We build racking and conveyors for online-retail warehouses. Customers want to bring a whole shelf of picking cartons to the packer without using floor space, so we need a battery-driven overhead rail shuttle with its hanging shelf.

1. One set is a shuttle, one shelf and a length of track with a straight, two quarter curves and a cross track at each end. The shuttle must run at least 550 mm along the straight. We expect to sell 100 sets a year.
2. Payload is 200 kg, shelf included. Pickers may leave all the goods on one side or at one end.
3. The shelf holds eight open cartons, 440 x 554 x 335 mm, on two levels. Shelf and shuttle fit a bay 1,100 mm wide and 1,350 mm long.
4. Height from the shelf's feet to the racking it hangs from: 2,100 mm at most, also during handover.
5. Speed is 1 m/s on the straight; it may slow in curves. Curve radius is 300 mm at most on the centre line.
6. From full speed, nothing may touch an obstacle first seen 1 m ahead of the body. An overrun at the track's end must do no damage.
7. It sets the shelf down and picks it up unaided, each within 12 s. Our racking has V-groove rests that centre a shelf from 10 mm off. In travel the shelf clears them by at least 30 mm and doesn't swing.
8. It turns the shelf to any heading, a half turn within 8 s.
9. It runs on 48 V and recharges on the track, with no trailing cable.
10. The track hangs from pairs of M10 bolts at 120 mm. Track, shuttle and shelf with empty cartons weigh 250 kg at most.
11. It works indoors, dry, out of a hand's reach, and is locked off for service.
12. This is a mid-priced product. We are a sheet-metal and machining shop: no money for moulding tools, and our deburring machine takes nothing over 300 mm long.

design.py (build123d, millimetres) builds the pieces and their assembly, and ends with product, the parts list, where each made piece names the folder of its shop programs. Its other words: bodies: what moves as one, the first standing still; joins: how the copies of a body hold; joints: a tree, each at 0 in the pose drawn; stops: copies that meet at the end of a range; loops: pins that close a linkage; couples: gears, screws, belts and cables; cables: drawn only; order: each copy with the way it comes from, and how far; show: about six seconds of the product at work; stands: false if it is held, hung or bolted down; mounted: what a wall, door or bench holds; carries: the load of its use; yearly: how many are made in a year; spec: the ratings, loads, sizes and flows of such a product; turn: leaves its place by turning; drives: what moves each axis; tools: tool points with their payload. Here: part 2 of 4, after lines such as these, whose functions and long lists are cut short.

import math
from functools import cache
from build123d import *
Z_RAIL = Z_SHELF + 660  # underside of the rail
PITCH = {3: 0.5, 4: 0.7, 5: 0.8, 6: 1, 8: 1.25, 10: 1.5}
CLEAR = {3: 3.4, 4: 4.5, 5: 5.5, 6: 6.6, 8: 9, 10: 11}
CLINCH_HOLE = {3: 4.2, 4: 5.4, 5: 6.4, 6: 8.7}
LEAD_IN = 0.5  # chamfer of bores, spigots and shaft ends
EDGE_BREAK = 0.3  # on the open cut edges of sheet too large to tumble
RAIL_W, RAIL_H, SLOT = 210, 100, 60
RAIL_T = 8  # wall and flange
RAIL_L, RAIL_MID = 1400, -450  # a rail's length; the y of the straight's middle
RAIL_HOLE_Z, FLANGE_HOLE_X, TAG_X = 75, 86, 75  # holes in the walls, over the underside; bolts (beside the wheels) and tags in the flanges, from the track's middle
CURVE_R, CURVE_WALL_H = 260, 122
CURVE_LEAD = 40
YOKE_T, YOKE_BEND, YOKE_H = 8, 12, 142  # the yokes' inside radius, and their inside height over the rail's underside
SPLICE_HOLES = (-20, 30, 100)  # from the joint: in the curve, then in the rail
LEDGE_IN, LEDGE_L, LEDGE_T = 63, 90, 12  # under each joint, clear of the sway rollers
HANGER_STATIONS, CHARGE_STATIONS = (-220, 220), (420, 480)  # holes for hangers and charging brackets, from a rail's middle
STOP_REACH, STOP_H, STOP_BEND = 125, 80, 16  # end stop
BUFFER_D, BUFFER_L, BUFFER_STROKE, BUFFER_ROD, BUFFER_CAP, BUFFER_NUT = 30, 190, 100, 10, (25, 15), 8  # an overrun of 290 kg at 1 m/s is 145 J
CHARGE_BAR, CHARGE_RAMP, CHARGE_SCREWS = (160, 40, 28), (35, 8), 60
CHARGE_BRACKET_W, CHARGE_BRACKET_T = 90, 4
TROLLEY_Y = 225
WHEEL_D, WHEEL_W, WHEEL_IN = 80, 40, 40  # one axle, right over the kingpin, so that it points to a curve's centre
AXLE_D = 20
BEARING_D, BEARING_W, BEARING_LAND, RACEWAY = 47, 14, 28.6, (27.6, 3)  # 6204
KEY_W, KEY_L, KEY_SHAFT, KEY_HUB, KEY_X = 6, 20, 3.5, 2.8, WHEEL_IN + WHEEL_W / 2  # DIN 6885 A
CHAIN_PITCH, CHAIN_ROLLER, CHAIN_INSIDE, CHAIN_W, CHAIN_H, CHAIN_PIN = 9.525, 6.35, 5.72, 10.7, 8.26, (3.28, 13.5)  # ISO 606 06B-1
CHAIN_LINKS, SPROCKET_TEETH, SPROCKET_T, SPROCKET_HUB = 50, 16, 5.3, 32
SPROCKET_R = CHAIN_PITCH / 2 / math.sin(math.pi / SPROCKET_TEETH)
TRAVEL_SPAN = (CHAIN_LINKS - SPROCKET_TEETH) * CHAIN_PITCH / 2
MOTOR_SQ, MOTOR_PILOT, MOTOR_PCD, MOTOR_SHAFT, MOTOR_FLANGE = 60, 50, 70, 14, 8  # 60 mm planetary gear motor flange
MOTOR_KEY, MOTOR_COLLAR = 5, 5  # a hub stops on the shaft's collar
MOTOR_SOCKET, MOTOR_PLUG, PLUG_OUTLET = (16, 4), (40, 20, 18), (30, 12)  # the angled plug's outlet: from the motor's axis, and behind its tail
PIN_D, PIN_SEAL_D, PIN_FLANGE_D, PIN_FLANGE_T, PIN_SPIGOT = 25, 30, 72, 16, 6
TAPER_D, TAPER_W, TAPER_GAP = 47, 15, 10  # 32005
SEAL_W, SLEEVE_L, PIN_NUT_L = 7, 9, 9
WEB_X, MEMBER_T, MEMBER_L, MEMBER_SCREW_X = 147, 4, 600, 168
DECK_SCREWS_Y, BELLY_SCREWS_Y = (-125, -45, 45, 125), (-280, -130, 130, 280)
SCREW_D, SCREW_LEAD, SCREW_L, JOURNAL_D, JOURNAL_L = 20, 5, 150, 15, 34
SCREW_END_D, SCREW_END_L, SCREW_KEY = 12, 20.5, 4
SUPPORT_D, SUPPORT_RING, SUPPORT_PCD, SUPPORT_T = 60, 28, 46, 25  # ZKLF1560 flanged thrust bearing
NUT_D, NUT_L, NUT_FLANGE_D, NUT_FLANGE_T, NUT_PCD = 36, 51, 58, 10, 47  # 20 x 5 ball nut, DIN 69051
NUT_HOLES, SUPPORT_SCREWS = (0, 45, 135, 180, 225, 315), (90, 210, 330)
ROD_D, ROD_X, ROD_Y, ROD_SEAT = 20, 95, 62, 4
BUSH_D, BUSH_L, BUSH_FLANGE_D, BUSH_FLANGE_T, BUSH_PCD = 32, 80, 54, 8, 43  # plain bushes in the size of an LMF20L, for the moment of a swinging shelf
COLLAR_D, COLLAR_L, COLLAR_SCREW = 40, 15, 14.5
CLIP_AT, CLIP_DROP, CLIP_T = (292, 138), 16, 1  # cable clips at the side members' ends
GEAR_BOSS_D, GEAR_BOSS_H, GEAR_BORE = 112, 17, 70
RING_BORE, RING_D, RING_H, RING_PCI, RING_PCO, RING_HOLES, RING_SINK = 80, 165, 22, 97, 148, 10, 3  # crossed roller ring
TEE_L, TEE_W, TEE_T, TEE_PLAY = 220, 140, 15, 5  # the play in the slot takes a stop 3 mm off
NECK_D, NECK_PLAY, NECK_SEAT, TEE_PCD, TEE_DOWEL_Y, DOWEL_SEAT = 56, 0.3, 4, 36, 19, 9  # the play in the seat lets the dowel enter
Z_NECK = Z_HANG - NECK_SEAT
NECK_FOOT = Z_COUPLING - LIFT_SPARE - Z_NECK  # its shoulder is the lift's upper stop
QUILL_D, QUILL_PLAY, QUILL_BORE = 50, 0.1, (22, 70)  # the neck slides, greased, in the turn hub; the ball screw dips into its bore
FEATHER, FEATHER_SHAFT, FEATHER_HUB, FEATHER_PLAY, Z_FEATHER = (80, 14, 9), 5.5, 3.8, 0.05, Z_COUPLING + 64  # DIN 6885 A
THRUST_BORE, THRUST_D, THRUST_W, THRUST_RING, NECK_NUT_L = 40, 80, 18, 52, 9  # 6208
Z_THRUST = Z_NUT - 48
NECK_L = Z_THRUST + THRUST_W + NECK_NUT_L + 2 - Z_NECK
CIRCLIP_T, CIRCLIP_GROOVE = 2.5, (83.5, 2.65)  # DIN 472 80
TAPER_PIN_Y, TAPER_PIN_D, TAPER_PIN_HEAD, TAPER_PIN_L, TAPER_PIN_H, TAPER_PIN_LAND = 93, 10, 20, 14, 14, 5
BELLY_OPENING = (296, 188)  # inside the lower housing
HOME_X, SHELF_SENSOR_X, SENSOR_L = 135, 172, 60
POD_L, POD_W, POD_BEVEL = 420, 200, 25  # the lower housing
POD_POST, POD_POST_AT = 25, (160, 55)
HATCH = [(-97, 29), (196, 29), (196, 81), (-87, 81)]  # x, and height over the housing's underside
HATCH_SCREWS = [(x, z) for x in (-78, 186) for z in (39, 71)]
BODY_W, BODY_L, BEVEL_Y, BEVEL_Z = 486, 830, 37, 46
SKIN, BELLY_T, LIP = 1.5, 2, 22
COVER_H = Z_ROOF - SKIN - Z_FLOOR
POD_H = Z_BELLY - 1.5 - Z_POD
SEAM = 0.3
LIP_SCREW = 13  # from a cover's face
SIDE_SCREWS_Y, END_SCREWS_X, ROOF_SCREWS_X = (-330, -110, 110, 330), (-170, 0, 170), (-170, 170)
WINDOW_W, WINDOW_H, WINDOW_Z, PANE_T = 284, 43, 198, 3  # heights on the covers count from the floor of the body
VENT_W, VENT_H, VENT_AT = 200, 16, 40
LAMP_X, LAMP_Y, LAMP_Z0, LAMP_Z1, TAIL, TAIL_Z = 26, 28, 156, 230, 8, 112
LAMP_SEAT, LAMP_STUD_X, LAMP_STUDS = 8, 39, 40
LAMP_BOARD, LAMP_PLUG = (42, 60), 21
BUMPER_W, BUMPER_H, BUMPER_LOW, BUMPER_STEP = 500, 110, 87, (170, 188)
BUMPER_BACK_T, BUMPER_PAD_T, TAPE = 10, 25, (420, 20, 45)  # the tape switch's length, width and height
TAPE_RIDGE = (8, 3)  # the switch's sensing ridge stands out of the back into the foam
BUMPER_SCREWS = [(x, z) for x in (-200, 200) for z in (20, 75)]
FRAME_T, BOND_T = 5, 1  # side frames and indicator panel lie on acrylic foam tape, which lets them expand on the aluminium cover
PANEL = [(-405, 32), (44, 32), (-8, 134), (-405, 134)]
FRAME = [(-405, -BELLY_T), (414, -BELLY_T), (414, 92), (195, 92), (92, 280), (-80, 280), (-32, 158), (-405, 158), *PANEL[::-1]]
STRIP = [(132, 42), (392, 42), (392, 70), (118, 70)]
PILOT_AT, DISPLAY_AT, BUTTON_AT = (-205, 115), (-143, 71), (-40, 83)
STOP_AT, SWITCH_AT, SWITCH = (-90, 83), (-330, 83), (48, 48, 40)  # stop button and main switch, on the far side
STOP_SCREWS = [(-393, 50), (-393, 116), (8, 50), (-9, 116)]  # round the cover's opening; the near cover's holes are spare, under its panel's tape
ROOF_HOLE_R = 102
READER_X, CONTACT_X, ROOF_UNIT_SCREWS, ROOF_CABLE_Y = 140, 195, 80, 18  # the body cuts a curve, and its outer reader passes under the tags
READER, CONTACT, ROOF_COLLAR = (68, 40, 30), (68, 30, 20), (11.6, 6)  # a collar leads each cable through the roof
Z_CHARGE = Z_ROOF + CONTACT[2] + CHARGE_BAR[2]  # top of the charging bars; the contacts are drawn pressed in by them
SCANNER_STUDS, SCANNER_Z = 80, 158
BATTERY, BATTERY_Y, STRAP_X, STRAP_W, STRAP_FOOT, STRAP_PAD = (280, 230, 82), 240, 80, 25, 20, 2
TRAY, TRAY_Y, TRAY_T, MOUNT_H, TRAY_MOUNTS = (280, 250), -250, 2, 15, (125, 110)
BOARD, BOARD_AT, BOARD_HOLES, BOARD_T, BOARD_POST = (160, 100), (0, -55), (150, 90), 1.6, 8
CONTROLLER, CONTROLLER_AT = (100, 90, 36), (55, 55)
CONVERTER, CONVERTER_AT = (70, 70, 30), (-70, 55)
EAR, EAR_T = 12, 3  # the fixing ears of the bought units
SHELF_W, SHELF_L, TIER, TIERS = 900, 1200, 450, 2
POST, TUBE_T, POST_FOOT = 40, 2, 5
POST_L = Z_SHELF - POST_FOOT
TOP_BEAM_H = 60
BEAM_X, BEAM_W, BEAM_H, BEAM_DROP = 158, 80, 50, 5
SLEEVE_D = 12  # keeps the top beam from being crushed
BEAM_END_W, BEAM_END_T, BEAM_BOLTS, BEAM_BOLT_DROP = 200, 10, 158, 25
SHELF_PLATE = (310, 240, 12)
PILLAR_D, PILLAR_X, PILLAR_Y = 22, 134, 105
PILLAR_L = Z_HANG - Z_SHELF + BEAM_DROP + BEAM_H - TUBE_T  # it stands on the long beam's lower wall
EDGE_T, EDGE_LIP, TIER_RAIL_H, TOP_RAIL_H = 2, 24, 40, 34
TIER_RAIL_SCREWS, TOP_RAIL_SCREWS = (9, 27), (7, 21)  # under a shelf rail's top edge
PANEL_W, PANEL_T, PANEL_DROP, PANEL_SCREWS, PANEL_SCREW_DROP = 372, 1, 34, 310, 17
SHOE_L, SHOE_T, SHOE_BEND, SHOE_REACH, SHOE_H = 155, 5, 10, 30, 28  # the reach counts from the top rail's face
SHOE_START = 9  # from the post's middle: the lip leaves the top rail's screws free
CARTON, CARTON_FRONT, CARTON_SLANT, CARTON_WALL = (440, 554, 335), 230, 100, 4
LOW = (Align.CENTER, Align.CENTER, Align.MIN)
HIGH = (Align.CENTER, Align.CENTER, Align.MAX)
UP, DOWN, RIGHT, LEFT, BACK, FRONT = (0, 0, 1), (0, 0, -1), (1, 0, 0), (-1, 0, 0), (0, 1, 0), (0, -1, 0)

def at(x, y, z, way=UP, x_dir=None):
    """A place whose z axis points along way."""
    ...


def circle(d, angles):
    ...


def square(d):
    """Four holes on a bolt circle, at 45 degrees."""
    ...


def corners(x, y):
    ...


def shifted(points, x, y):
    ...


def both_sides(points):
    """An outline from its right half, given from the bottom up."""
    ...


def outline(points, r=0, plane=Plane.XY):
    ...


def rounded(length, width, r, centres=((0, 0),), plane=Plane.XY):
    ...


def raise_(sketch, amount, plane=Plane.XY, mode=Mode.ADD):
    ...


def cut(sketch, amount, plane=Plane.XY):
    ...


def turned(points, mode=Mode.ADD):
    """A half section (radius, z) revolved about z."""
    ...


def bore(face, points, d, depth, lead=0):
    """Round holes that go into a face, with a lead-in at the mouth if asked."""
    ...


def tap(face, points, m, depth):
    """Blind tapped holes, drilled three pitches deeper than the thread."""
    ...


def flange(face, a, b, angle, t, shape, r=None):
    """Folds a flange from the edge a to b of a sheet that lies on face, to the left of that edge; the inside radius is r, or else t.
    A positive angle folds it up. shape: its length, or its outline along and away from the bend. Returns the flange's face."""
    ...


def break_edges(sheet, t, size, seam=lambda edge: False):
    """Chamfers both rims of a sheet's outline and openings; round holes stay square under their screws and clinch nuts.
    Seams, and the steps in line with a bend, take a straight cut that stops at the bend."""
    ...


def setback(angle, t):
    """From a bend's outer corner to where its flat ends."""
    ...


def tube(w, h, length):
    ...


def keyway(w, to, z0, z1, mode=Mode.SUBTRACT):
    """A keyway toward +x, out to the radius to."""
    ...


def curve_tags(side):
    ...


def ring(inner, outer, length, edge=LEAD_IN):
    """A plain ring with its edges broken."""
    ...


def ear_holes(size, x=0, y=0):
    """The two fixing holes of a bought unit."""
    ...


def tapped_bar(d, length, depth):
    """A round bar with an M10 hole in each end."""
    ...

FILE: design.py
def make_t_head_neck():
    """A spindle: its foot sits in the T-head, clocked by a dowel, its shank slides in the turn hub, and its top hangs in the yoke's bearing.."""
    foot, shank, r = (NECK_D - NECK_PLAY) / 2, (QUILL_D - QUILL_PLAY) / 2, THRUST_BORE / 2
    shoulder, thread, under = Z_THRUST - Z_NECK, NECK_L - NECK_NUT_L - 2, at(0, 0, 0, DOWN)
    with BuildPart() as neck:
        turned([(0, 0), (foot - LEAD_IN, 0), (foot, LEAD_IN), (foot, NECK_FOOT), (shank, NECK_FOOT), (shank, shoulder - LEAD_IN), (shank - LEAD_IN, shoulder), (r, shoulder),
                (r, thread - 3), (r - 1.2, thread - 3), (r - 1.2, thread), (r, thread), (r, NECK_L - 1.2), (r - 1.2, NECK_L), (0, NECK_L)])
        bore(at(0, 0, NECK_L), [(0, 0)], *QUILL_BORE)
        with BuildSketch(Plane.YZ.offset(QUILL_D / 2 - FEATHER_SHAFT)):
            with Locations((0, Z_FEATHER - Z_NECK)):
                SlotOverall(*FEATHER[:2], rotation=90)
        extrude(amount=FEATHER[2], mode=Mode.SUBTRACT)
        tap(under, square(TEE_PCD), 8, 22)
        bore(at(0, TEE_DOWEL_Y, 0, DOWN), [(0, 0)], 6, 10)
    return neck.part


def make_taper_pin():
    """Pressed into the T-head up to its shoulder."""
    r, head = TAPER_PIN_D / 2 + 0.015, TAPER_PIN_HEAD / 2
    with BuildPart() as pin:
        turned([(0, -TAPER_PIN_L), (r - LEAD_IN, -TAPER_PIN_L), (r, 1.5 - TAPER_PIN_L), (r, 0), (head, 0), (head, TAPER_PIN_LAND), (head - TEE_PLAY, TAPER_PIN_H), (0, TAPER_PIN_H)])
    return pin.part


def make_lower_housing(broken=EDGE_BREAK):
    """A tub folded from one blank, bevelled round its bottom; its upright corners are open seams."""
    t, back = SKIN, setback(45, SKIN)
    slope, wall = POD_BEVEL * math.sqrt(2) - 2 * back, POD_H - POD_BEVEL - back
    x, y = POD_L / 2 - POD_BEVEL - back, POD_W / 2 - POD_BEVEL - back
    with BuildPart() as tub:
        raise_(outline(both_sides([(x, -y), (x, y)])), t)
        for a, b in (((x, y), (x, -y)), ((x, -y), (-x, -y)), ((-x, -y), (-x, y)), ((-x, y), (x, y))):
            length, flare = math.dist(a, b), POD_BEVEL + back - t - SEAM
            bevel = flange(Plane.XY, a, b, 45, t, [(length + flare, slope), (-flare, slope)])
            flange(bevel, (-flare, slope), (length + flare, slope), 45, t, wall)
        floor, front = at(0, 0, t), Plane((0, -POD_W / 2, 0), x_dir=RIGHT, z_dir=FRONT)
        bore(floor, [(0, 0)], GEAR_BOSS_D + 4, t)
        bore(floor, corners(*POD_POST_AT), CLEAR[5], t)
        bore(floor, [(HOME_X, 0), (SHELF_SENSOR_X, 0)], 10, t)
        (x0, z0), (x1, z1) = HATCH_SCREWS[0], HATCH_SCREWS[-1]
        cut(rounded(x1 - x0 - 20, z1 - z0, 6, [((x0 + x1) / 2, (z0 + z1) / 2)], front), -t, front)
        bore(front, HATCH_SCREWS, CLINCH_HOLE[3], t)
        break_edges(tub, t, broken, seam=lambda edge: edge.center().Z < POD_H - t and abs(edge.center().X) > x - t)
    return tub.part


def make_hatch(broken=EDGE_BREAK):
    """Gives the way to the lift motor's plug, the sensors' nuts and the grease of slewing ring and neck."""
    with BuildPart() as hatch:
        raise_(outline(HATCH, 2), SKIN)
        bore(at(0, 0, SKIN), HATCH_SCREWS, CLEAR[3], SKIN)
        break_edges(hatch, SKIN, broken)
    return hatch.part


# ================================================================ covers
def cover_screws():
    sides = [(s * (BODY_W / 2 - LIP_SCREW), y) for s in (-1, 1) for y in SIDE_SCREWS_Y]
    return sides + [(x, s * (BODY_L / 2 - LIP_SCREW)) for s in (-1, 1) for x in END_SCREWS_X]


def roof_screws():
    return [(BODY_W / 2 - LIP_SCREW, y) for y in SIDE_SCREWS_Y] + [(ROOF_SCREWS_X[1], s * (BODY_L / 2 - BEVEL_Y - LIP_SCREW)) for s in (-1, 1)]


def roof_unit_screws():
    return [(x, s * ROOF_UNIT_SCREWS / 2) for x in (READER_X, CONTACT_X) for s in (-1, 1)]


def strap_screws():
    return shifted(corners(STRAP_X, BATTERY[1] / 2 + STRAP_FOOT - 7), 0, BATTERY_Y)


def make_belly(broken=EDGE_BREAK):
    top = at(0, 0, BELLY_T)
    with BuildPart() as belly:
        raise_(rounded(BODY_W, BODY_L, 2), BELLY_T)
        cut(rounded(*BELLY_OPENING, 6), BELLY_T)
        bore(top, cover_screws() + strap_screws() + shifted(corners(*TRAY_MOUNTS), 0, TRAY_Y), CLEAR[4], BELLY_T)
        bore(top, [(s * MEMBER_SCREW_X, y) for s in (-1, 1) for y in BELLY_SCREWS_Y], CLEAR[5], BELLY_T)
        break_edges(belly, BELLY_T, broken)
    return belly.part


def lamp_notch(edge, reach):
    """The step that a lamp takes out of a cover's upright edge, from the bottom up."""
    return [(edge, TAIL_Z), (reach[0], TAIL_Z), (reach[0], LAMP_Z0), (reach[1], LAMP_Z0), (reach[1], LAMP_Z1), (edge, LAMP_Z1)]


def panel_opening(plane=Plane.XY):
    (u0, v0), (u1, v1) = PANEL[0], PANEL[2]
    return rounded(u1 - u0 - 36, v1 - v0 - 14, 6, [((u0 + u1) / 2 + 6, (v0 + v1) / 2)], plane)


def make_side_cover(broken=EDGE_BREAK):
    """Its outer face lies on z = 0, its lips below; x runs along the body, y up from the floor."""
    t, half, fold = SKIN, BODY_L / 2, 2 * SKIN
    top, foot, crown = COVER_H - fold, half - 4, half - BEVEL_Y - 6
    sheet = Plane.XY.offset(-t)
    with BuildPart() as cover:
        raise_(outline(both_sides([(half, fold), *lamp_notch(half, (half - TAIL, half - LAMP_Y)), (half, COVER_H - BEVEL_Z), (half - BEVEL_Y * (1 - fold / BEVEL_Z), top)]), plane=sheet), t)
        for a, b in (((foot, fold), (-foot, fold)), ((-crown, top), (crown, top))):
            length = math.dist(a, b)
            flange(sheet, a, b, -90, t, [(length - LIP + fold, LIP - fold), (LIP - fold, LIP - fold)])
        for way, y in ((FRONT, 0), (BACK, COVER_H)):
            bore(at(0, y, -LIP_SCREW, way), [(u, 0) for u in SIDE_SCREWS_Y], CLINCH_HOLE[4], t)
        cut(panel_opening(sheet), t)
        bore(at(0, 0, 0), STOP_SCREWS, CLINCH_HOLE[4], t)
        (u0, v0), (u1, v1) = STRIP[0], STRIP[2]
        cut(rounded(u1 - u0 - 20, v1 - v0 - 12, 4, [((u0 + u1) / 2, (v0 + v1) / 2)], sheet), t)
        break_edges(cover, t, broken)
    return cover.part


def make_end_cover(broken=EDGE_BREAK):
    """Its outer face lies on z = 0; x runs across the body, y up from the floor."""
    t, fold, edge = SKIN, 2 * SKIN, BODY_W / 2
    half, lean = edge - t - SEAM, math.degrees(math.atan2(BEVEL_Y, BEVEL_Z))
    top, slope = COVER_H - BEVEL_Z - setback(lean, t), math.hypot(BEVEL_Y, BEVEL_Z) - setback(lean, t) - setback(90 - lean, t)
    sheet, face, foot = Plane.XY.offset(-t), at(0, 0, 0), edge - 5
    with BuildPart() as cover:
        raise_(outline(both_sides([(half, fold), *lamp_notch(half, (edge - TAIL, edge - LAMP_X)), (half, top)]), plane=sheet), t)
        flange(sheet, (foot, fold), (-foot, fold), -90, t, [(2 * foot - LIP + fold, LIP - fold), (LIP - fold, LIP - fold)])
        bevel = flange(sheet, (-half, top), (half, top), -lean, t, slope)
        flange(bevel, (0, slope), (2 * half, slope), lean - 90, t, [(2 * half - LIP, LIP), (LIP, LIP)])
        cut(rounded(VENT_W, VENT_H, 6, [(half, VENT_AT)], bevel), t, bevel)
        cut(rounded(WINDOW_W, WINDOW_H, 14, [(0, WINDOW_Z)], sheet), t)
        bore(at(0, 0, -LIP_SCREW, FRONT), [(x, 0) for x in END_SCREWS_X], CLINCH_HOLE[4], t)
        bore(at(0, COVER_H, -BEVEL_Y - LIP_SCREW, BACK), [(x, 0) for x in ROOF_SCREWS_X], CLINCH_HOLE[4], t)
        bore(face, shifted(corners(edge - LAMP_STUD_X, LAMP_STUDS / 2), 0, (LAMP_Z0 + LAMP_Z1) / 2), 3, t)
        bore(face, [(s * SCANNER_STUDS / 2, SCANNER_Z) for s in (-1, 1)], 3, t)
        bore(face, BUMPER_SCREWS, CLEAR[4], t)
        bore(face, [(TAPE[0] / 2 - 10, TAPE[2])], 10, t)  # the tape switch's lead
        break_edges(cover, t, broken)
    return cover.part


def make_roof(broken=EDGE_BREAK):
    """One of two halves that meet round the trolleys.."""
    top, half = at(0, 0, SKIN), BODY_L / 2 - BEVEL_Y - 1
    with BuildPart() as roof:
        raise_(rounded(BODY_W / 2 - SEAM, 2 * half, 2, [(BODY_W / 4 + SEAM / 2, 0)]), SKIN)
        bore(top, [(0, -TROLLEY_Y), (0, TROLLEY_Y)], 2 * ROOF_HOLE_R, SKIN)
        bore(top, roof_screws(), CLEAR[4], SKIN)
        bore(top, roof_unit_screws(), CLINCH_HOLE[4], SKIN)
        bore(top, [(READER_X, ROOF_CABLE_Y), (CONTACT_X, ROOF_CABLE_Y)], ROOF_COLLAR[0] + 0.4, SKIN)
        break_edges(roof, SKIN, broken)
    return roof.part


def make_side_frame(t=FRAME_T):
    """Stands proud of the side cover as a rubbing guard round the panel and the radio window. Its tape has the same outline."""
    with BuildPart() as frame:
        raise_(outline(FRAME, 2), t)
        cut(outline(STRIP, 2), t)
    return frame.part


def pane(points, t=PANE_T):
    with BuildSketch() as sketch:
        add(outline(points, 2.5))
        offset(amount=-0.5)
    raise_(sketch.sketch, t)


def make_indicator_panel():
    top = at(0, 0, PANE_T)
    with BuildPart() as panel:
        pane(PANEL)
        bore(top, [PILOT_AT], 16.2, PANE_T)
        bore(top, [BUTTON_AT], 22.2, PANE_T)
        cut(rounded(92, 45, 1, [DISPLAY_AT]), PANE_T)  # IEC 61554 cut-out for a 96 x 48 instrument
    return panel.part


def make_panel_tape():
    with BuildPart() as tape:
        pane(PANEL, BOND_T)
        cut(panel_opening(), BOND_T)
    return tape.part


def make_stop_panel():
    with BuildPart() as panel:  # of metal, for the blow of a hand
        pane(PANEL)
        bore(at(0, 0, PANE_T), [STOP_AT, SWITCH_AT], 22.3, PANE_T)
        bore(at(0, 0, PANE_T), STOP_SCREWS, CLEAR[4], PANE_T)
    return panel.part


def make_radio_window():
    with BuildPart() as window:
        pane(STRIP)
    return window.part


def make_sensor_window():
    with BuildPart() as window:
        raise_(rounded(WINDOW_W + 14, WINDOW_H + 14, 16), PANE_T)
    return window.part


def bumper_outline():
    half = BUMPER_W / 2
    return outline(both_sides([(half, 0), (half, BUMPER_H), (BUMPER_STEP[1], BUMPER_H), (BUMPER_STEP[0], BUMPER_LOW)]), 4)


def make_bumper_back():
    with BuildPart() as back:
        raise_(bumper_outline(), BUMPER_BACK_T)
        cut(rounded(TAPE[0] + 2, TAPE[1] + 2, 2, [(0, TAPE[2] + BELLY_T)]), BUMPER_BACK_T)
        bore(at(0, BELLY_T, BUMPER_BACK_T), BUMPER_SCREWS, 4, BUMPER_BACK_T)
    return back.part


def make_bumper_pad():
    with BuildPart() as pad:
        raise_(bumper_outline(), BUMPER_PAD_T)
    return pad.part


def make_right_lamp_lens():
    """Fills a corner of the body, whose edge is the z axis; the lamp board lies on its inner seat."""
    z0, z1, wall = LAMP_Z0 + SEAM, LAMP_Z1 - SEAM, 3
    corner = (Align.MAX, Align.MIN, Align.MIN)
    with BuildPart() as lens:
        with Locations((0, 0, z0)):
            Box(LAMP_X - SEAM, LAMP_Y - SEAM, z1 - z0, align=corner)
        with Locations((0, 0, TAIL_Z + SEAM)):
            Box(TAIL - SEAM, TAIL - SEAM, z0 - TAIL_Z, align=corner)
        fillet(lens.edges().filter_by(Axis.Z).filter_by(lambda e: e.center().X > -0.1 and e.center().Y < 0.1), 3)
        with Locations((wall - LAMP_X, SKIN, z0)):
            Box(LAMP_STUD_X - LAMP_X + 12, LAMP_SEAT, z1 - z0, align=corner)
        with Locations((-wall, wall, z0 + wall)):
            Box(LAMP_X - 2 * wall, LAMP_Y, z1 - z0 - 2 * wall, align=corner, mode=Mode.SUBTRACT)
        with Locations((-wall, SKIN + LAMP_SEAT, z0 + wall)):
            Box(LAMP_X, LAMP_Y, z1 - z0 - 2 * wall, align=corner, mode=Mode.SUBTRACT)
        bore(at(-LAMP_STUD_X, SKIN, (z0 + z1) / 2, FRONT), [(0, -LAMP_STUDS / 2), (0, LAMP_STUDS / 2)], 3.6, LAMP_SEAT)
    return lens.part


def make_left_lamp_lens():
    with BuildPart() as lens:
        add(mirror(make_right_lamp_lens(), about=Plane.YZ, mode=Mode.PRIVATE))
    return lens.part


def make_lamp_board():
    """The origin lies between its two holes."""
    with BuildPart() as board:
        raise_(rounded(*LAMP_BOARD, 2, [(LAMP_BOARD[0] / 2 - 8, 0)]), BOARD_T)
        bore(at(0, 0, BOARD_T), [(0, -LAMP_STUDS / 2), (0, LAMP_STUDS / 2)], 3.2, BOARD_T)
    return board.part


# ================================================================ electrics
def make_io_board():
    with BuildPart() as board:
        raise_(rounded(*BOARD, 3), BOARD_T)
        bore(at(0, 0, BOARD_T), corners(BOARD_HOLES[0] / 2, BOARD_HOLES[1] / 2), 3.2, BOARD_T)
    return board.part


def tray_unit_screws():
    return ear_holes(CONTROLLER, *CONTROLLER_AT) + ear_holes(CONVERTER, *CONVERTER_AT)


def board_posts():
    return shifted(corners(BOARD_HOLES[0] / 2, BOARD_HOLES[1] / 2), *BOARD_AT)


def make_tray():
    top = at(0, 0, TRAY_T)
    with BuildPart() as tray:
        raise_(rounded(*TRAY, 8), TRAY_T)
        bore(top, corners(*TRAY_MOUNTS), CLEAR[4], TRAY_T)
        bore(top, tray_unit_screws(), CLINCH_HOLE[4], TRAY_T)
        bore(top, board_posts(), CLINCH_HOLE[3], TRAY_T)
    return tray.part


def make_battery_strap():
    """A hat over the battery."""
    t, half, w = SKIN, BATTERY[1] / 2 - SKIN + 1, STRAP_W / 2
    leg = BATTERY[2] + STRAP_PAD - 3 * t
    with BuildPart() as strap:
        raise_(outline(both_sides([(w, -half), (w, half)])), t)
        for s in (-1, 1):
            side = flange(Plane.XY, (-s * w, s * half), (s * w, s * half), -90, t, leg)
            flange(side, (0, leg), (STRAP_W, leg), 90, t, STRAP_FOOT - 1 - 2 * t)
        bore(at(0, -BATTERY_Y, t - BATTERY[2] - STRAP_PAD), [(0, y) for _, y in strap_screws()[:2]], CLINCH_HOLE[4], t)
    return strap.part


# ================================================================ shelf
def shelf_rail_tops():
    """The height of each side rail's top edge, under the shelf's top."""
    return [3, *[TIER * (k + 1) for k in range(TIERS)]]


def make_shelf_post():
    with BuildPart() as post:
        tube(POST, POST, POST_L)
        bore(at(POST / 2, 0, POST_L, RIGHT), [(0, -top - drop) for k, top in enumerate(shelf_rail_tops()) for drop in (TIER_RAIL_SCREWS if k else TOP_RAIL_SCREWS)], 5, TUBE_T)
        bore(at(0, -POST / 2, POST_L - 14, FRONT), [(0, 0)], 8, POST)
    return post.part


def beam_bolts():
    return [s * BEAM_X + k * BEAM_BOLTS / 2 for s, k in corners(1, 1)]


def make_top_beam():
    length = SHELF_W - 2 * POST
    with BuildPart() as beam:
        tube(TOP_BEAM_H, POST, length)
        face = at(TOP_BEAM_H / 2 - BEAM_BOLT_DROP, POST / 2, length / 2, BACK)
        bore(face, [(0, x) for x in beam_bolts()], CLEAR[8], POST)
        bore(face, [(0, x) for x in beam_bolts()], SLEEVE_D + 0.5, TUBE_T)
    return beam.part


def make_tier_beam():
    with BuildPart() as beam:
        tube(POST, POST, SHELF_W - 2 * POST)
        bore(at(-POST / 2, 0, SHELF_W / 2 - POST, LEFT), [(0, 0)], 5, TUBE_T)  # vent for welding
    return beam.part


def make_long_beam():
    length = SHELF_L - 2 * POST - 2 * BEAM_END_T
    with BuildPart() as beam:
        tube(BEAM_W, BEAM_H, length)
        top = at(PILLAR_X - BEAM_X, -BEAM_H / 2, length / 2, FRONT)
        bore(top, [(0, -PILLAR_Y), (0, PILLAR_Y)], CLEAR[10], BEAM_H)
        bore(top, [(0, -PILLAR_Y), (0, PILLAR_Y)], PILLAR_D + 0.5, TUBE_T)
    return beam.part


def make_beam_end():
    with BuildPart() as plate:
        raise_(rounded(BEAM_END_W, BEAM_H, 3), BEAM_END_T)
        bore(at(0, BEAM_H / 2 + BEAM_DROP - BEAM_BOLT_DROP, BEAM_END_T), [(-BEAM_BOLTS / 2, 0), (BEAM_BOLTS / 2, 0)], 8, BEAM_END_T)
    return plate.part


def make_pillar():
    return tapped_bar(PILLAR_D, PILLAR_L, 24)


def make_shelf_plate():
    length, width, t = SHELF_PLATE
    with BuildPart() as plate:
        raise_(rounded(length, width, 12), t)
        cut(rounded(TEE_L + 2 * TEE_PLAY, TEE_W + 2 * TEE_PLAY, 15), t)  # the T-head's slot
        bore(at(0, 0, t), [(0, -TAPER_PIN_Y), (0, TAPER_PIN_Y)], TAPER_PIN_HEAD + 0.4, t)
        with Locations(*[(x, y, t) for x, y in corners(PILLAR_X, PILLAR_Y)]):
            CounterSinkHole(CLEAR[10] / 2, 11.2, counter_sink_angle=90)
    return plate.part


def panel_centres():
    return [k * (PANEL_W + 1) for k in (-1, 0, 1)]


def shelf_rail(height, screws, broken, holes=()):
    """An angle screwed to the outside of two posts; the origin lies on its inner face, at the top edge."""
    t, half, lip = EDGE_T, SHELF_L / 2, SHELF_L / 2 - POST - 2
    with BuildPart() as rail:
        raise_(outline(both_sides([(half, 2 * t - height), (half, 0)])), t)
        flange(Plane.XY, (lip, 2 * t - height), (-lip, 2 * t - height), -90, t, EDGE_LIP)
        bore(at(0, 0, t), [(s * (half - POST / 2), -drop) for s in (-1, 1) for drop in screws], CLEAR[6], t)
        if holes:
            bore(at(0, 0, t), holes, CLEAR[5], t)
        break_edges(rail, t, broken)
    return rail.part


def make_tier_rail(broken=EDGE_BREAK):
    return shelf_rail(TIER_RAIL_H, TIER_RAIL_SCREWS, broken, [(y + s * PANEL_SCREWS / 2, -PANEL_SCREW_DROP) for y in panel_centres() for s in (-1, 1)])


def make_top_rail(broken=EDGE_BREAK):
    return shelf_rail(TOP_RAIL_H, TOP_RAIL_SCREWS, broken)


def make_shelf_panel(broken=EDGE_BREAK):
    """A third of a tier's deck, folded down all round."""
    t = PANEL_T
    x, y, sheet = SHELF_W / 2 - 2 * t, PANEL_W / 2 - 2 * t, Plane.XY.offset(-t)
    with BuildPart() as panel:
        raise_(outline(both_sides([(x, -y), (x, y)]), plane=sheet), t)
        for s in (-1, 1):
            flange(sheet, (s * x, s * (y - 1)), (s * x, -s * (y - 1)), -90, t, PANEL_DROP - 2 * t)
            flange(sheet, (-s * (x - 1), s * y), (s * (x - 1), s * y), -90, t, PANEL_DROP - 2 * t)
        bore(at(SHELF_W / 2, 0, -PANEL_SCREW_DROP, RIGHT), [(-PANEL_SCREWS / 2, 0), (PANEL_SCREWS / 2, 0)], 3.7, SHELF_W)
        break_edges(panel, t, broken)
    return panel.part


def make_right_parking_shoe():
    """Welded on a post's top, whose middle is the origin. The parked shelf hangs by its four lips in the V-grooves of the racking's rests,
    38 lower, which draw it in from 10 off; the rests belong to the warehouse."""
    t, edge = SHOE_T, (POST - TUBE_T) / 2
    fold, lip = POST / 2 + EDGE_T + SHOE_REACH - t - SHOE_BEND, SHOE_H - t - SHOE_BEND
    with BuildPart() as shoe:
        raise_(outline([(-edge, -edge), (edge, -edge), (fold - t, SHOE_START), (fold, SHOE_START), (fold, SHOE_L - edge), (edge - 10, SHOE_L - edge), (-edge, POST)]), t)
        flange(Plane.XY, (fold, SHOE_L - edge), (fold, SHOE_START), -90, t, lip, SHOE_BEND)
        fillet(shoe.edges().filter_by(Axis.X).group_by(Axis.Z)[0], 10)
    return shoe.part


def make_left_parking_shoe():
    with BuildPart() as shoe:
        add(mirror(make_right_parking_shoe(), about=Plane.XZ, mode=Mode.PRIVATE))
    return shoe.part


# ================================================================ bought parts, drawn to their catalogue sizes
SOCKET_HEAD = {3: 5.5, 4: 7, 5: 8.5, 6: 10, 8: 13, 10: 16}
BUTTON_HEAD = {3: 5.7, 4: 7.6, 5: 9.5, 6: 10.5, 8: 14}
SOCKET = {3: 2.5, 4: 3, 5: 4, 6: 5, 8: 6, 10: 8}
HEXAGON = {3: (5.5, 2.4), 8: (13, 4), 10: (16, 8.4)}  # across flats and height; M8 is the thin nut


def hexagon(flats, z0, z1, mode=Mode.ADD):
    with BuildSketch(Plane.XY.offset(z0)) as sketch:
        RegularPolygon(flats / 2, 6, major_radius=False)
    raise_(sketch.sketch, z1 - z0, mode=mode)


def shank(m, length):
    return [(0, -length), (0.4 * m, -length), (m / 2, 0.1 * m - length), (m / 2, 0)]


@cache
def make_socket_screw(m, length):
    r = SOCKET_HEAD[m] / 2
    with BuildPart() as screw:
        turned([*shank(m, length), (r, 0), (r, 0.9 * m), (0.9 * r, m), (0, m)])
        hexagon(SOCKET[m], m / 2, m, Mode.SUBTRACT)
    return screw.part


@cache
def make_button_screw(m, length):
    r, h = BUTTON_HEAD[m] / 2, 0.55 * m
    with BuildPart() as screw:
        turned([*shank(m, length), (r, 0), (r, 0.15 * h), (0.85 * r, 0.55 * h), (0.45 * r, h), (0, h)])
        hexagon(0.6 * m, 0.4 * h, h, Mode.SUBTRACT)
    return screw.part


def make_countersunk_screw(m, length):
    with BuildPart() as screw:
        turned([*shank(m, length)[:3], (m / 2, -0.62 * m), (1.12 * m, 0), (0, 0)])
        hexagon(0.6 * m, -0.4 * m, 0, Mode.SUBTRACT)
    return screw.part


def make_hexagon_bolt(m, length):
    with BuildPart() as bolt:
        turned([*shank(m, length), (0, 0)])
        hexagon(HEXAGON[m][0], 0, 0.66 * m)
    return bolt.part


def make_tapping_screw(d, length):
    r = 0.95 * d
    with BuildPart() as screw:
        turned([(0, -length), (0.1 * d, -length), (d / 2, 0.8 * d - length), (d / 2, 0), (r, 0), (r, 0.48 * d), (0.66 * r, 0.83 * d), (0, 0.83 * d)])
        with Locations((0, 0, 0.83 * d)):
            Box(d, 0.2 * d, 0.8 * d, mode=Mode.SUBTRACT)
            Box(0.2 * d, d, 0.8 * d, mode=Mode.SUBTRACT)
    return screw.part


@cache
def make_nut(m):
    with BuildPart() as nut:
        hexagon(HEXAGON[m][0], 0, HEXAGON[m][1])
        Hole(m / 2)
    return nut.part


def make_panel_nut(m, flats, height):
    with BuildPart() as nut:
        hexagon(flats, 0, height)
        Hole(m / 2)
    return nut.part


@cache
def make_clinch_nut(m):
    r, h = {3: (3.15, 1.5), 4: (3.95, 2), 5: (4.35, 2), 6: (5.5, 4)}[m]
    with BuildPart() as nut:
        turned([(m / 2, -0.9), (CLINCH_HOLE[m] / 2, -0.9), (CLINCH_HOLE[m] / 2, 0), (r, 0), (r, h), (m / 2, h)])
    return nut.part


def make_pin(d, length):
    with BuildPart() as pin:
        Cylinder(d / 2, length, align=LOW)
        chamfer(pin.edges().filter_by(GeomType.CIRCLE), d / 10)
    return pin.part


def make_stud(m, length):
    with BuildPart() as stud:
        Cylinder(m / 2, length, align=LOW)
        chamfer(stud.edges().filter_by(GeomType.CIRCLE).sort_by(Axis.Z)[-1], 0.35)
    return stud.part

def make_standoff(m, length):
    return ring(m, CLINCH_HOLE[m], length, 0)


def make_washer(m):
    bore_d, thickness = {5: (5.3, 1), 6: (6.4, 1.6)}[m]
    return ring(bore_d, 2 * m, thickness, 0)


def make_large_washer(m, thickness):
    return ring(1.05 * m, 3 * m, thickness, 0)


def make_hexagon_post():
    with BuildPart() as post:
        hexagon(8, 0, POD_POST)
        Cylinder(2.5, POD_POST + 8, align=LOW)
        bore(at(0, 0, 0, DOWN), [(0, 0)], 5, 10)
    return post.part


def make_key(length, width, height):
    with BuildPart() as key:
        with BuildSketch():
            SlotOverall(length, width)
        extrude(amount=height)
    return key.part


def make_bearing_outer(inner_ring, d, width):
    """The outer ring of a ball bearing with its balls and seals, which stand back from its faces."""
    r, out, rim = inner_ring / 2 + 0.05, d / 2, round(0.43 * d)
    with BuildPart() as outer:
        turned([(r, 0.3), (rim, 0.3), (rim, 0), (out, 0), (out, width), (rim, width), (rim, width - 0.3), (r, width - 0.3)])
    return outer.part


def raceway(play=0):
    """The groove in an axle bearing's inner ring; less its play, the row of balls that runs in it."""
    d, width = RACEWAY[0] + play, RACEWAY[1] - play
    return Pos(0, 0, (BEARING_W - width) / 2) * ring(d, BEARING_LAND + 1, width, 0)


def make_axle_bearing_inner():
    with BuildPart() as inner:
        add(ring(AXLE_D, BEARING_LAND, BEARING_W, 0))
        add(raceway(), mode=Mode.SUBTRACT)
    return inner.part


def make_axle_bearing_outer():
    with BuildPart() as outer:
        add(make_bearing_outer(BEARING_LAND, BEARING_D, BEARING_W))
        add(raceway(0.1))
    return outer.part


def make_circlip():
    """As it lies in its groove, with the gap toward +x."""
    r = CIRCLIP_GROOVE[0] / 2
    with BuildPart() as circlip:
        add(ring(2 * r - 14, 2 * r, CIRCLIP_T, 0))
        keyway(10, r, 0, CIRCLIP_T)
        bore(at(0, 0, CIRCLIP_T), circle(2 * r - 8, (-13, 13)), 3, CIRCLIP_T)
    return circlip.part


def make_wheel(d, keyed=False):
    with BuildPart() as wheel:
        turned([(d / 2 + LEAD_IN, 0), (WHEEL_D / 2 - 2, 0), (WHEEL_D / 2, 2), (WHEEL_D / 2, WHEEL_W - 2), (WHEEL_D / 2 - 2, WHEEL_W), (d / 2 + LEAD_IN, WHEEL_W), (d / 2, WHEEL_W - LEAD_IN), (d / 2, LEAD_IN)])
        if keyed:
            keyway(KEY_W, d / 2 + KEY_HUB, 0, WHEEL_W)
    return wheel.part


def make_taper_cup():
    with BuildPart() as cup:
        turned([(18.7, 0), (TAPER_D / 2, 0), (TAPER_D / 2, 11.5), (22, 11.5)])
    return cup.part


def make_taper_cone():
    with BuildPart() as cone:  # with its rollers and cage
        turned([(PIN_D / 2, 0), (16, 0), (16, 1.5), (19.08, 1.5), (21.95, 11.5), (21.95, 13), (17.5, 13), (17.5, TAPER_W), (PIN_D / 2, TAPER_W)])
    return cone.part


def make_lip_seal():
    r, out = PIN_SEAL_D / 2, TAPER_D / 2
    with BuildPart() as seal:
        turned([(r + 1.5, 0), (out - 0.6, 0), (out, 0.7), (out, SEAL_W), (out - 2.2, SEAL_W), (out - 2.2, 2), (r + 2.2, 2), (r + 2.4, 6.5), (r + 1.5, 6.5), (r, 5), (r + 1.5, 2)])
    return seal.part


def make_slotted_nut(m, d, height):
    with BuildPart() as nut:
        add(ring(m, d, height, 0))
        with PolarLocations(d / 2, 4):
            Box(4, 5, height, align=LOW, mode=Mode.SUBTRACT)
    return nut.part


def make_roller_stud(m, stud, collar, width, core):
    """The shoulder seats on z = 0, the thread below, the roller above."""
    with BuildPart() as part:
        turned([*shank(m, stud), (core / 2, 0), (core / 2, collar + width), (0, collar + width)])
        hexagon(core, 0, collar - 1)
        hexagon(m / 2, collar + width - 4, collar + width, Mode.SUBTRACT)
    return part.part


def make_roller(d, collar, width, core):
    with BuildPart() as roller:
        turned([(core / 2 + 0.02, collar), (d / 2 - 1, collar), (d / 2, collar + 1), (d / 2, collar + width - 1), (d / 2 - 1, collar + width), (core / 2 + 0.02, collar + width)])
    return roller.part


def make_sprocket(d, key, z0, z1):
    """Its teeth are centred on z = 0, its hub runs from z0 to z1, with a keyway toward +x."""
    seat = CHAIN_ROLLER / 2 + 0.08
    with BuildPart() as sprocket:
        with BuildSketch(Plane.XY.offset(-SPROCKET_T / 2)):
            Circle(SPROCKET_R + 2)
            with PolarLocations(SPROCKET_R, SPROCKET_TEETH):
                Circle(seat, mode=Mode.SUBTRACT)
                Polygon((-1, 0.5 - seat), (4, -seat - 2), (4, seat + 2), (-1, seat - 0.5), align=None, mode=Mode.SUBTRACT)
        extrude(amount=SPROCKET_T)
        with Locations((0, 0, z0)):
            Cylinder(SPROCKET_HUB / 2, z1 - z0, align=LOW)
        Hole(d / 2 + 0.02)
        keyway(key, d / 2 + 0.467 * key, z0, z1)
    return sprocket.part


def make_chain():
    """Round two equal sprockets, the first on the origin, the second on +x. The link plates are drawn as two bands."""
    half = [(k * CHAIN_PITCH, SPROCKET_R) for k in range((CHAIN_LINKS - SPROCKET_TEETH) // 2)]
    half += shifted(circle(2 * SPROCKET_R, [90 - 360 * k / SPROCKET_TEETH for k in range(SPROCKET_TEETH // 2)]), TRAVEL_SPAN, 0)
    with BuildPart() as chain:
        with BuildSketch(Plane.XY.offset(CHAIN_INSIDE / 2), Plane.XY.offset(-CHAIN_W / 2)):
            with Locations((TRAVEL_SPAN / 2, 0)):
                SlotCenterToCenter(TRAVEL_SPAN, 2 * SPROCKET_R + CHAIN_H)
                SlotCenterToCenter(TRAVEL_SPAN, 2 * SPROCKET_R - CHAIN_H, mode=Mode.SUBTRACT)
        extrude(amount=(CHAIN_W - CHAIN_INSIDE) / 2)
        with Locations(*half, *[(TRAVEL_SPAN - x, -y) for x, y in half]):
            Cylinder(CHAIN_ROLLER / 2, CHAIN_INSIDE)
            Cylinder(CHAIN_PIN[0] / 2, CHAIN_PIN[1])
    return chain.part


def make_gear_motor(length):
    """Servo motor with brake, encoder and planetary reducer; its flange seats on z = 0, the body lies below."""
    reducer, tail = 0.36 * length, 0.14 * length
    with BuildPart() as motor:
        raise_(rounded(MOTOR_SQ, MOTOR_SQ, 6), -MOTOR_FLANGE)
        Cylinder(MOTOR_PCD / 2 - SOCKET_HEAD[5] / 2 - 1, length, align=HIGH)
        barrel = Plane.XY.offset(-reducer)
        raise_(rounded(MOTOR_SQ, MOTOR_SQ, 2, plane=barrel), tail + reducer - length)
        bore(barrel, square(MOTOR_PCD + 6), SOCKET_HEAD[5] + 7.5, length)  # the corners are relieved for a key
        Cylinder(MOTOR_PILOT / 2 - 0.01, 4, align=LOW)
        bore(Plane.XY, square(MOTOR_PCD), CLEAR[5], MOTOR_FLANGE)
        bore(at(0, 0, 4), [(0, 0)], MOTOR_SHAFT + 3.1, 24)
        with Locations((0, 0, -length)):
            Cylinder(MOTOR_SOCKET[0] / 2, MOTOR_SOCKET[1], align=HIGH)  # keyed socket for power, brake and encoder
    return motor.part


def make_motor_plug():
    """Sits on a motor's tail, z = 0; the cable leaves toward +x."""
    length, width, height = MOTOR_PLUG
    with BuildPart() as plug:
        raise_(rounded(length, width, 6, [(PLUG_OUTLET[0] - length / 2, 0)]), height)
        bore(at(0, 0, 0, DOWN), [(0, 0)], *MOTOR_SOCKET)
    return plug.part


def keyed_end(d, key, z0, z1, m):
    """A shaft end with its fitted key and a tapped centre hole."""
    with Locations((0, 0, z0)):
        Cylinder(d / 2, z1 - z0, align=LOW)
    keyway(key, d / 2 + 0.4 * key, z0 + 2, z1 - 2, Mode.ADD)
    bore(at(0, 0, z1), [(0, 0)], m, 2.5 * m)


def make_output_shaft(hub_end):
    """It ends 0.5 inside its hub, so that the end screw clamps."""
    with BuildPart() as shaft:
        with Locations((0, 0, MOTOR_COLLAR)):
            Cylinder(MOTOR_SHAFT / 2 + 1.5, 25, align=HIGH)
        keyed_end(MOTOR_SHAFT, MOTOR_KEY, MOTOR_COLLAR, hub_end - 0.5, 5)
    return shaft.part


def make_buffer():
    """A threaded barrel, centred on z = 0; the rod leaves toward +z."""
    with BuildPart() as barrel:
        Cylinder(BUFFER_D / 2, BUFFER_L)
        chamfer(barrel.edges().filter_by(GeomType.CIRCLE), 1.5)
        bore(at(0, 0, BUFFER_L / 2), [(0, 0)], BUFFER_ROD + 0.04, BUFFER_STROKE + 50)
    return barrel.part


def make_buffer_rod():
    neck, (cap, long) = BUFFER_L / 2 + BUFFER_STROKE, BUFFER_CAP
    with BuildPart() as rod:
        turned([(0, BUFFER_L / 2 - 45), (BUFFER_ROD / 2, BUFFER_L / 2 - 45), (BUFFER_ROD / 2, neck), (cap / 2, neck), (cap / 2, neck + long - 2), (cap / 2 - 2, neck + long), (0, neck + long)])
    return rod.part


def make_charging_bar():
    """Hangs under z = 0; its ramps press a roof contact in as the vehicle arrives. The warehouse's charger plugs into the socket on top."""
    (length, width, height), (run, rise) = CHARGE_BAR, CHARGE_RAMP
    with BuildPart() as bar:
        extrude(outline(both_sides([(length / 2 - run, -height), (length / 2, rise - height), (length / 2, 0)]), plane=Plane.YZ), amount=width / 2, both=True)
        Cylinder(9, 14, align=LOW)
        bore(Plane.XY, [(0, -CHARGE_SCREWS / 2), (0, CHARGE_SCREWS / 2)], 5, 12)
    return bar.part


def make_stud_part(d, height, stud):
    """A round pad or tag that stands on z = 0, with an M8 stud below."""
    with BuildPart() as part:
        turned([*shank(8, stud), (d / 2, 0), (d / 2, height - 1), (d / 2 - 1, height), (0, height)])
    return part.part


def make_sensor(m, length):
    """A threaded barrel that looks along -z from the origin."""
    with BuildPart() as sensor:
        Cylinder(m / 2, length - 6, align=LOW)
        Cylinder(m / 2 - 0.8, length, align=LOW)
    return sensor.part


def make_ball_screw():
    with BuildPart() as screw:
        Cylinder(SCREW_D / 2, SCREW_L, align=HIGH)
        Cylinder(JOURNAL_D / 2, JOURNAL_L, align=LOW)
        keyed_end(SCREW_END_D, SCREW_KEY, JOURNAL_L, JOURNAL_L + SCREW_END_L, 5)
    return screw.part


def make_ball_nut():
    with BuildPart() as nut:
        Cylinder(NUT_FLANGE_D / 2, NUT_FLANGE_T, align=HIGH)
        Box(NUT_FLANGE_D, 44, NUT_FLANGE_T, align=HIGH, mode=Mode.INTERSECT)
        Cylinder(NUT_D / 2 - 0.01, NUT_L - NUT_FLANGE_T, align=LOW)
        bore(Plane.XY, circle(NUT_PCD, NUT_HOLES), CLEAR[6], NUT_FLANGE_T)
        Hole(SCREW_D / 2 + 0.02)
    return nut.part


def support_race(r):
    """Where the thrust bearing's rings part; its two rows of balls are drawn as a ridge."""
    return [(r, 0), (r, 4), (r + 4, 4), (r + 4, SUPPORT_T - 4), (r, SUPPORT_T - 4), (r, SUPPORT_T)]


def make_screw_support():
    with BuildPart() as support:
        turned([(SUPPORT_D / 2, 0), *support_race(SUPPORT_RING / 2 + 0.05), (SUPPORT_D / 2, SUPPORT_T)])
        bore(at(0, 0, SUPPORT_T), circle(SUPPORT_PCD, SUPPORT_SCREWS), CLEAR[6], SUPPORT_T)
    return support.part


def make_support_bearings():
    """The thrust bearing's split inner ring, which its nut preloads; the origin is on the screw's shoulder."""
    with BuildPart() as rings:
        turned([(JOURNAL_D / 2, 0), *support_race(SUPPORT_RING / 2), (JOURNAL_D / 2, SUPPORT_T)])
    return rings.part


def make_guide_bush():
    with BuildPart() as bush:
        Cylinder(BUSH_FLANGE_D / 2, BUSH_FLANGE_T, align=LOW)
        Cylinder(BUSH_D / 2 - 0.01, BUSH_L - BUSH_FLANGE_T, align=HIGH)
        bore(at(0, 0, BUSH_FLANGE_T), square(BUSH_PCD), CLEAR[5], BUSH_FLANGE_T)
        bore(at(0, 0, BUSH_FLANGE_T), square(BUSH_PCD), 9, 5.1)
        Hole(ROD_D / 2 + 0.02)
    return bush.part


def make_collar():
    with BuildPart() as collar:
        add(ring(ROD_D, COLLAR_D, COLLAR_L))
        keyway(1.5, COLLAR_D, 0, COLLAR_L)
        for y, d, depth in ((0, 5, COLLAR_D), (5, CLEAR[5], 5), (COLLAR_D, 9, COLLAR_D - 5)):
            bore(at(COLLAR_SCREW, y, COLLAR_L / 2, BACK), [(0, 0)], d, depth)
    return collar.part


def make_slewing_outer():
    p, c = (RING_PCI + RING_PCO) / 4 + 1, RING_H / 2
    with BuildPart() as outer:
        turned([(p, 0), (RING_D / 2 - 1, 0), (RING_D / 2 - 0.02, 1), (RING_D / 2 - 0.02, RING_H), (p, RING_H), (p, c + 6), (p + 6, c), (p, c - 6)])
        bore(at(0, 0, RING_H), circle(RING_PCO, RING_HOLES), CLEAR[5], RING_H)
        bore(at(0, 0, RING_H), circle(RING_PCO, RING_HOLES), 9.5, 5.4)
    return outer.part


def make_slewing_inner():
    p, c = (RING_PCI + RING_PCO) / 4 + 0.95, RING_H / 2
    with BuildPart() as inner:  # the rollers are drawn as a ridge
        turned([(RING_BORE / 2 + 1, 0), (p, 0), (p, c - 6), (p + 6, c), (p, c + 6), (p, RING_H), (RING_BORE / 2, RING_H), (RING_BORE / 2, 1)])
        bore(at(0, 0, RING_H), circle(RING_PCI, RING_HOLES), 5, RING_H)
    return inner.part


def make_unit(size, collar=None):
    """A cased electrical unit with two fixing ears and a row of keyed sockets on its face."""
    length, width, height = size
    with BuildPart() as unit:
        raise_(rounded(length + 2 * EAR, min(width, 40), 3), EAR_T)
        raise_(rounded(length, width, 2), height - 5)
        Box(length - 10, 12, height, align=LOW)
        bore(at(0, 0, EAR_T), ear_holes(size), CLEAR[4], EAR_T)
        if collar:
            with Locations((ROOF_CABLE_Y, 0)):
                Cylinder(collar[0] / 2, collar[1], align=HIGH)
    return unit.part


def make_scanner():
    """The origin lies between its studs, on the end cover's inner face."""
    with BuildPart() as scanner:
        raise_(rounded(SCANNER_STUDS + 16, 16, 2), EAR_T)
        raise_(rounded(50, 16, 2), 16)
        raise_(rounded(50, 40, 2, [(0, 12)], Plane.XY.offset(PANE_T + 1)), 12)
        raise_(rounded(130, 32, 8, [(0, WINDOW_Z - SCANNER_Z - 2)], Plane.XY.offset(PANE_T + 1)), 26)
        bore(at(0, 0, EAR_T), [(-SCANNER_STUDS / 2, 0), (SCANNER_STUDS / 2, 0)], CLEAR[3], EAR_T)
    return scanner.part


def make_block(length, width, height, r=1):
    with BuildPart() as block:
        raise_(rounded(length, width, r), height)
    return block.part


def make_tape_switch():
    with BuildPart() as tape:
        raise_(rounded(*TAPE[:2], 1), BUMPER_BACK_T)
        raise_(rounded(TAPE[0] - 4, TAPE_RIDGE[0], 1), BUMPER_BACK_T + TAPE_RIDGE[1])
    return tape.part


def make_battery():
    with BuildPart() as battery:
        raise_(rounded(*BATTERY[:2], 8), BATTERY[2])
        with Locations((30 - BATTERY[0] / 2, 0, BATTERY[2])):
            Box(24, 90, 10, align=LOW)  # keyed sockets: load and charge
    return battery.part


def make_rubber_mount(d, height, m, deep):
    with BuildPart() as mount:
        Cylinder(d / 2, height, align=LOW)
        bore(at(0, 0, 0, DOWN), [(0, 0)], m, deep)
        bore(at(0, 0, height), [(0, 0)], m, deep)
    return mount.part


def make_tube_plug():
    """The tube's end is z = 0."""
    grip = POST - 2 * TUBE_T + 0.08
    with BuildPart() as plug:
        raise_(rounded(POST, POST, 2 * TUBE_T), POST_FOOT)
        raise_(rounded(grip, grip, TUBE_T), -13)  # over its ribs, as they lie in the tube
        cut(rounded(POST - 3.5 * TUBE_T, POST - 3.5 * TUBE_T, 1), -13)
    return plug.part


def make_cable_clip(d):
    """Lies on z = 0 with its loop along x; the screw is toward -y."""
    r, side = d / 2 + CLIP_T, Plane.YZ.offset(-5)
    with BuildPart() as clip:
        with BuildSketch(side):
            with Locations((0, r)):
                Circle(r)
            Rectangle(CLIP_DROP + 5, 2 * CLIP_T, align=(Align.MAX, Align.MIN))
            with Locations((0, r)):
                Circle(d / 2, mode=Mode.SUBTRACT)
        extrude(amount=10)
        bore(at(0, 0, 2 * CLIP_T), [(0, -CLIP_DROP)], CLEAR[4], 2 * CLIP_T)
    return clip.part


def make_panel_part(head, rise, m, deep):
    """A lamp or button for a round hole; the panel's face is z = 0."""
    with BuildPart() as part:
        turned([(0, -deep), (m / 2 - 2, -deep), (m / 2 - 2, -16), (m / 2, -16), (m / 2, 0), (head / 2, 0), (head / 2, 0.55 * rise), (0.36 * head, 0.6 * rise), (0.33 * head, rise), (0, rise)])
    return part.part


def make_stop_button():
    with BuildPart() as button:
        turned([(0, -47), (10, -47), (10, -16), (11, -16), (11, 0), (14.75, 0), (14.75, 11), (9, 11), (9, 20), (15, 20), (15, 35), (11, 39), (0, 39)])
    return button.part


def make_main_switch():
    """Goes in from behind a panel whose back is z = 0; a nut on its neck holds it, and its key stands out in front."""
    with BuildPart() as switch:
        raise_(rounded(*SWITCH[:2], 4), -SWITCH[2])
        Cylinder(11, 10, align=LOW)
        raise_(rounded(18, 6, 2), 28)
    return switch.part


def make_display():
    with BuildPart() as display:
        raise_(rounded(96, 48, 2), 2.5)
        raise_(rounded(91.6, 44.6, 1), -28)
        cut(rounded(86, 38, 1, plane=Plane.XY.offset(2)), 1)
    return display.part


def make_carton():
    """An open picking carton, cut down toward +x."""
    length, width, height = CARTON
    side = Plane.XZ.offset(-width / 2)
    with BuildPart() as carton:
        raise_(outline([(0, 0), (length, 0), (length, CARTON_FRONT), (length - CARTON_SLANT, height), (0, height)], plane=side), width, side)
        with Locations((length / 2, 0, CARTON_WALL)):
            Box(length - 2 * CARTON_WALL, width - 2 * CARTON_WALL, height, align=LOW, mode=Mode.SUBTRACT)
    return carton.part


def make_standard(name):
    """A standard fastener from its name, such as ISO4762 M4x12."""
    family, size = name.split()
    m, *length = [float(n) for n in size.lstrip("M").split("x")]
    makers = {"ISO4762": make_socket_screw, "ISO7380": make_button_screw, "ISO10642": make_countersunk_screw, "ISO4017": make_hexagon_bolt,
              "TAPPING": make_tapping_screw, "ISO2338": make_pin, "ISO4032": make_nut, "ISO4035": make_nut,
              "CLINCH": make_clinch_nut, "STUD": make_stud, "STANDOFF": make_standoff, "ISO7089": make_washer}
    return makers[family](m) if family == "ISO4035" else makers[family](m, *length)


# ================================================================ bill of materials, with the place of every copy
PIECES, PLACES = {}, {}
ALU, ALU_SHEET, STEEL, S355, ALLOY = "aluminium 6061-T6", "aluminium 5052-H32", "mild steel S235", "structural steel S355", "alloy steel 42CrMo4"
BARE, ZINC, BLACKENED, GROUND = "aluminium", "zinc steel", "blackened steel", "ground steel"
DARK, YELLOW, WHITE, GREY, BLACK, SMOKED = "#25272a paint", "#e3c418 plastic", "#e6e4dc paint", "#55554f paint", "black plastic", "#15181c plastic"


def made(name, material, finish, places, **words):
    PIECES[name] = {"folder": name.lower().replace(" ", "_").replace("-", "_").replace("/", ""), "material": material, "finish": finish, **words}
    PLACES[name] = places


def bought(name, what, places, finish=None, grams=None, material="steel", threads=None, **words):
    PIECES[name] = {"bought": what, **({"finish": finish} if finish else {}), **({"material": material, "grams": grams} if grams else {}), **({"threads": threads} if threads else {}), **words}
    PLACES[name] = places


def thread(m, z0, z1, male=False, pitch=None, points=((0, 0),)):
    return [{"male": male, "d": m, "pitch": pitch or PITCH[m], "from": [x, y, z0], "to": [x, y, z1]} for x, y in points]


def each(frames, *places):
    return [frame * place for frame in frames for place in places]


def on(points, z=0, way=UP):
    return [at(x, y, z, way) for x, y in points]


HERE = Location()
SIDES = [HERE, Rot(0, 0, 180)]
OVER = Rot(180, 0, 0)

# ---------------------------------------------------------------- track
STRAIGHT = Pos(0, RAIL_MID, Z_RAIL)
CURVES = each(each([STRAIGHT], *SIDES), Pos(-CURVE_R, RAIL_L / 2 + CURVE_LEAD))
CROSS_RAILS = each(CURVES, Pos(-CURVE_LEAD - RAIL_L / 2, CURVE_R) * Rot(0, 0, 90))
SPLICES = each(each([STRAIGHT], *SIDES[::-1]) + CROSS_RAILS, Pos(0, -RAIL_L / 2))
HANGERS = each([STRAIGHT], *[Pos(0, y) for y in HANGER_STATIONS]) + each(CROSS_RAILS, Pos(0, HANGER_STATIONS[-1]))
RAIL_ENDS = each(CROSS_RAILS, Pos(0, RAIL_L / 2))
END_STOPS = each(RAIL_ENDS, at(0, STOP_BEND, RAIL_HOLE_Z, BACK))
LEDGES = each(SPLICES, *[Pos(0, LEDGE_L / 2 - CURVE_LEAD, -LEDGE_T) * side for side in SIDES])
CHARGERS = each([Pos(0, RAIL_MID + sum(CHARGE_STATIONS) / 2, Z_CHARGE)], *SIDES)
BUFFER = "hydraulic shock absorber M30x1.5, stroke 100, 200 J"


def rail_bolts(frames, stations, grip=YOKE_T):
    return each(frames, *[at(way[0] * (RAIL_W / 2 + grip), y, RAIL_HOLE_Z, way) for y in stations for way in (RIGHT, LEFT)])


made("Rail", "aluminium 6063-T6", BARE, each([STRAIGHT, *CROSS_RAILS], *each(SIDES, Pos(RAIL_W / 2, 0))))
made("Outer curve flange", ALU_SHEET, BARE, CURVES)
made("Inner curve flange", ALU_SHEET, BARE, CURVES)
made("Outer curve wall", ALU_SHEET, BARE, each(CURVES, Pos(0, 0, RAIL_T)))
made("Inner curve wall", ALU_SHEET, BARE, each(CURVES, Pos(0, 0, RAIL_T)))
made("Curve bridge", ALU_SHEET, BARE, each(CURVES, Pos(0, 0, RAIL_T + CURVE_WALL_H)))
made("Splice yoke", STEEL, ZINC, each(SPLICES, Pos(0, 0, YOKE_H)))
made("Splice ledge", STEEL, ZINC, LEDGES)
made("Hanger yoke", STEEL, ZINC, each(HANGERS, Pos(0, 0, YOKE_H)))
made("End stop", S355, ZINC, END_STOPS)
made("Charging bracket", ALU_SHEET, BARE, CHARGERS)
bought("Rail tag", "passive screw-in RFID tag M8 x 6, head 14", each(CURVES, *on(curve_tags(1) + curve_tags(-1), 0, DOWN)), BLACK, 2, "PA6", thread(8, 0, -6, True))
bought("Ledge bolt", "ISO4017 M8x20", each(SPLICES, *on([(s * FLANGE_HOLE_X, y) for y in SPLICE_HOLES[:2] for s in (1, -1)], -LEDGE_T, DOWN)), BLACKENED)
bought("Splice bolt", "ISO4017 M8x16", rail_bolts(SPLICES, SPLICE_HOLES[1:]))
bought("Curve bolt", "ISO4017 M8x16", rail_bolts(SPLICES, SPLICE_HOLES[:1]))
bought("Hanger bolt", "ISO4017 M8x16", rail_bolts(HANGERS, [0]))
bought("End stop bolt", "ISO4017 M8x16", rail_bolts(RAIL_ENDS, [-d for d in SPLICE_HOLES[1:]]))
bought("Buffer", BUFFER, each(END_STOPS, OVER), BLACKENED, 680, threads=thread(BUFFER_D, -BUFFER_L / 2, BUFFER_L / 2, True, 1.5))
bought("Buffer rod", BUFFER, PLACES["Buffer"], "chrome", 130)
bought("Buffer nut", "thin lock nut M30x1.5, hexagon 36, 8 thick", each(END_STOPS, OVER, Pos(0, 0, YOKE_T)), BLACKENED, 27, threads=thread(BUFFER_D, 0, BUFFER_NUT, pitch=1.5))
bought("Charging bar", "charging bar 60 V 20 A, a copper strip on a ramped insulating base", each(CHARGERS, Pos(CONTACT_X, 0)), "grey plastic", 260, "PA6",
       thread(5, 0, -12, points=[(0, -CHARGE_SCREWS / 2), (0, CHARGE_SCREWS / 2)]))
bought("Charging bar screw", "ISO4762 M5x12", each(PLACES["Charging bar"], *on([(0, -CHARGE_SCREWS / 2), (0, CHARGE_SCREWS / 2)], CHARGE_BRACKET_T)))
bought("Charging bracket bolt", "ISO4017 M8x12", rail_bolts([STRAIGHT], CHARGE_STATIONS, CHARGE_BRACKET_T))
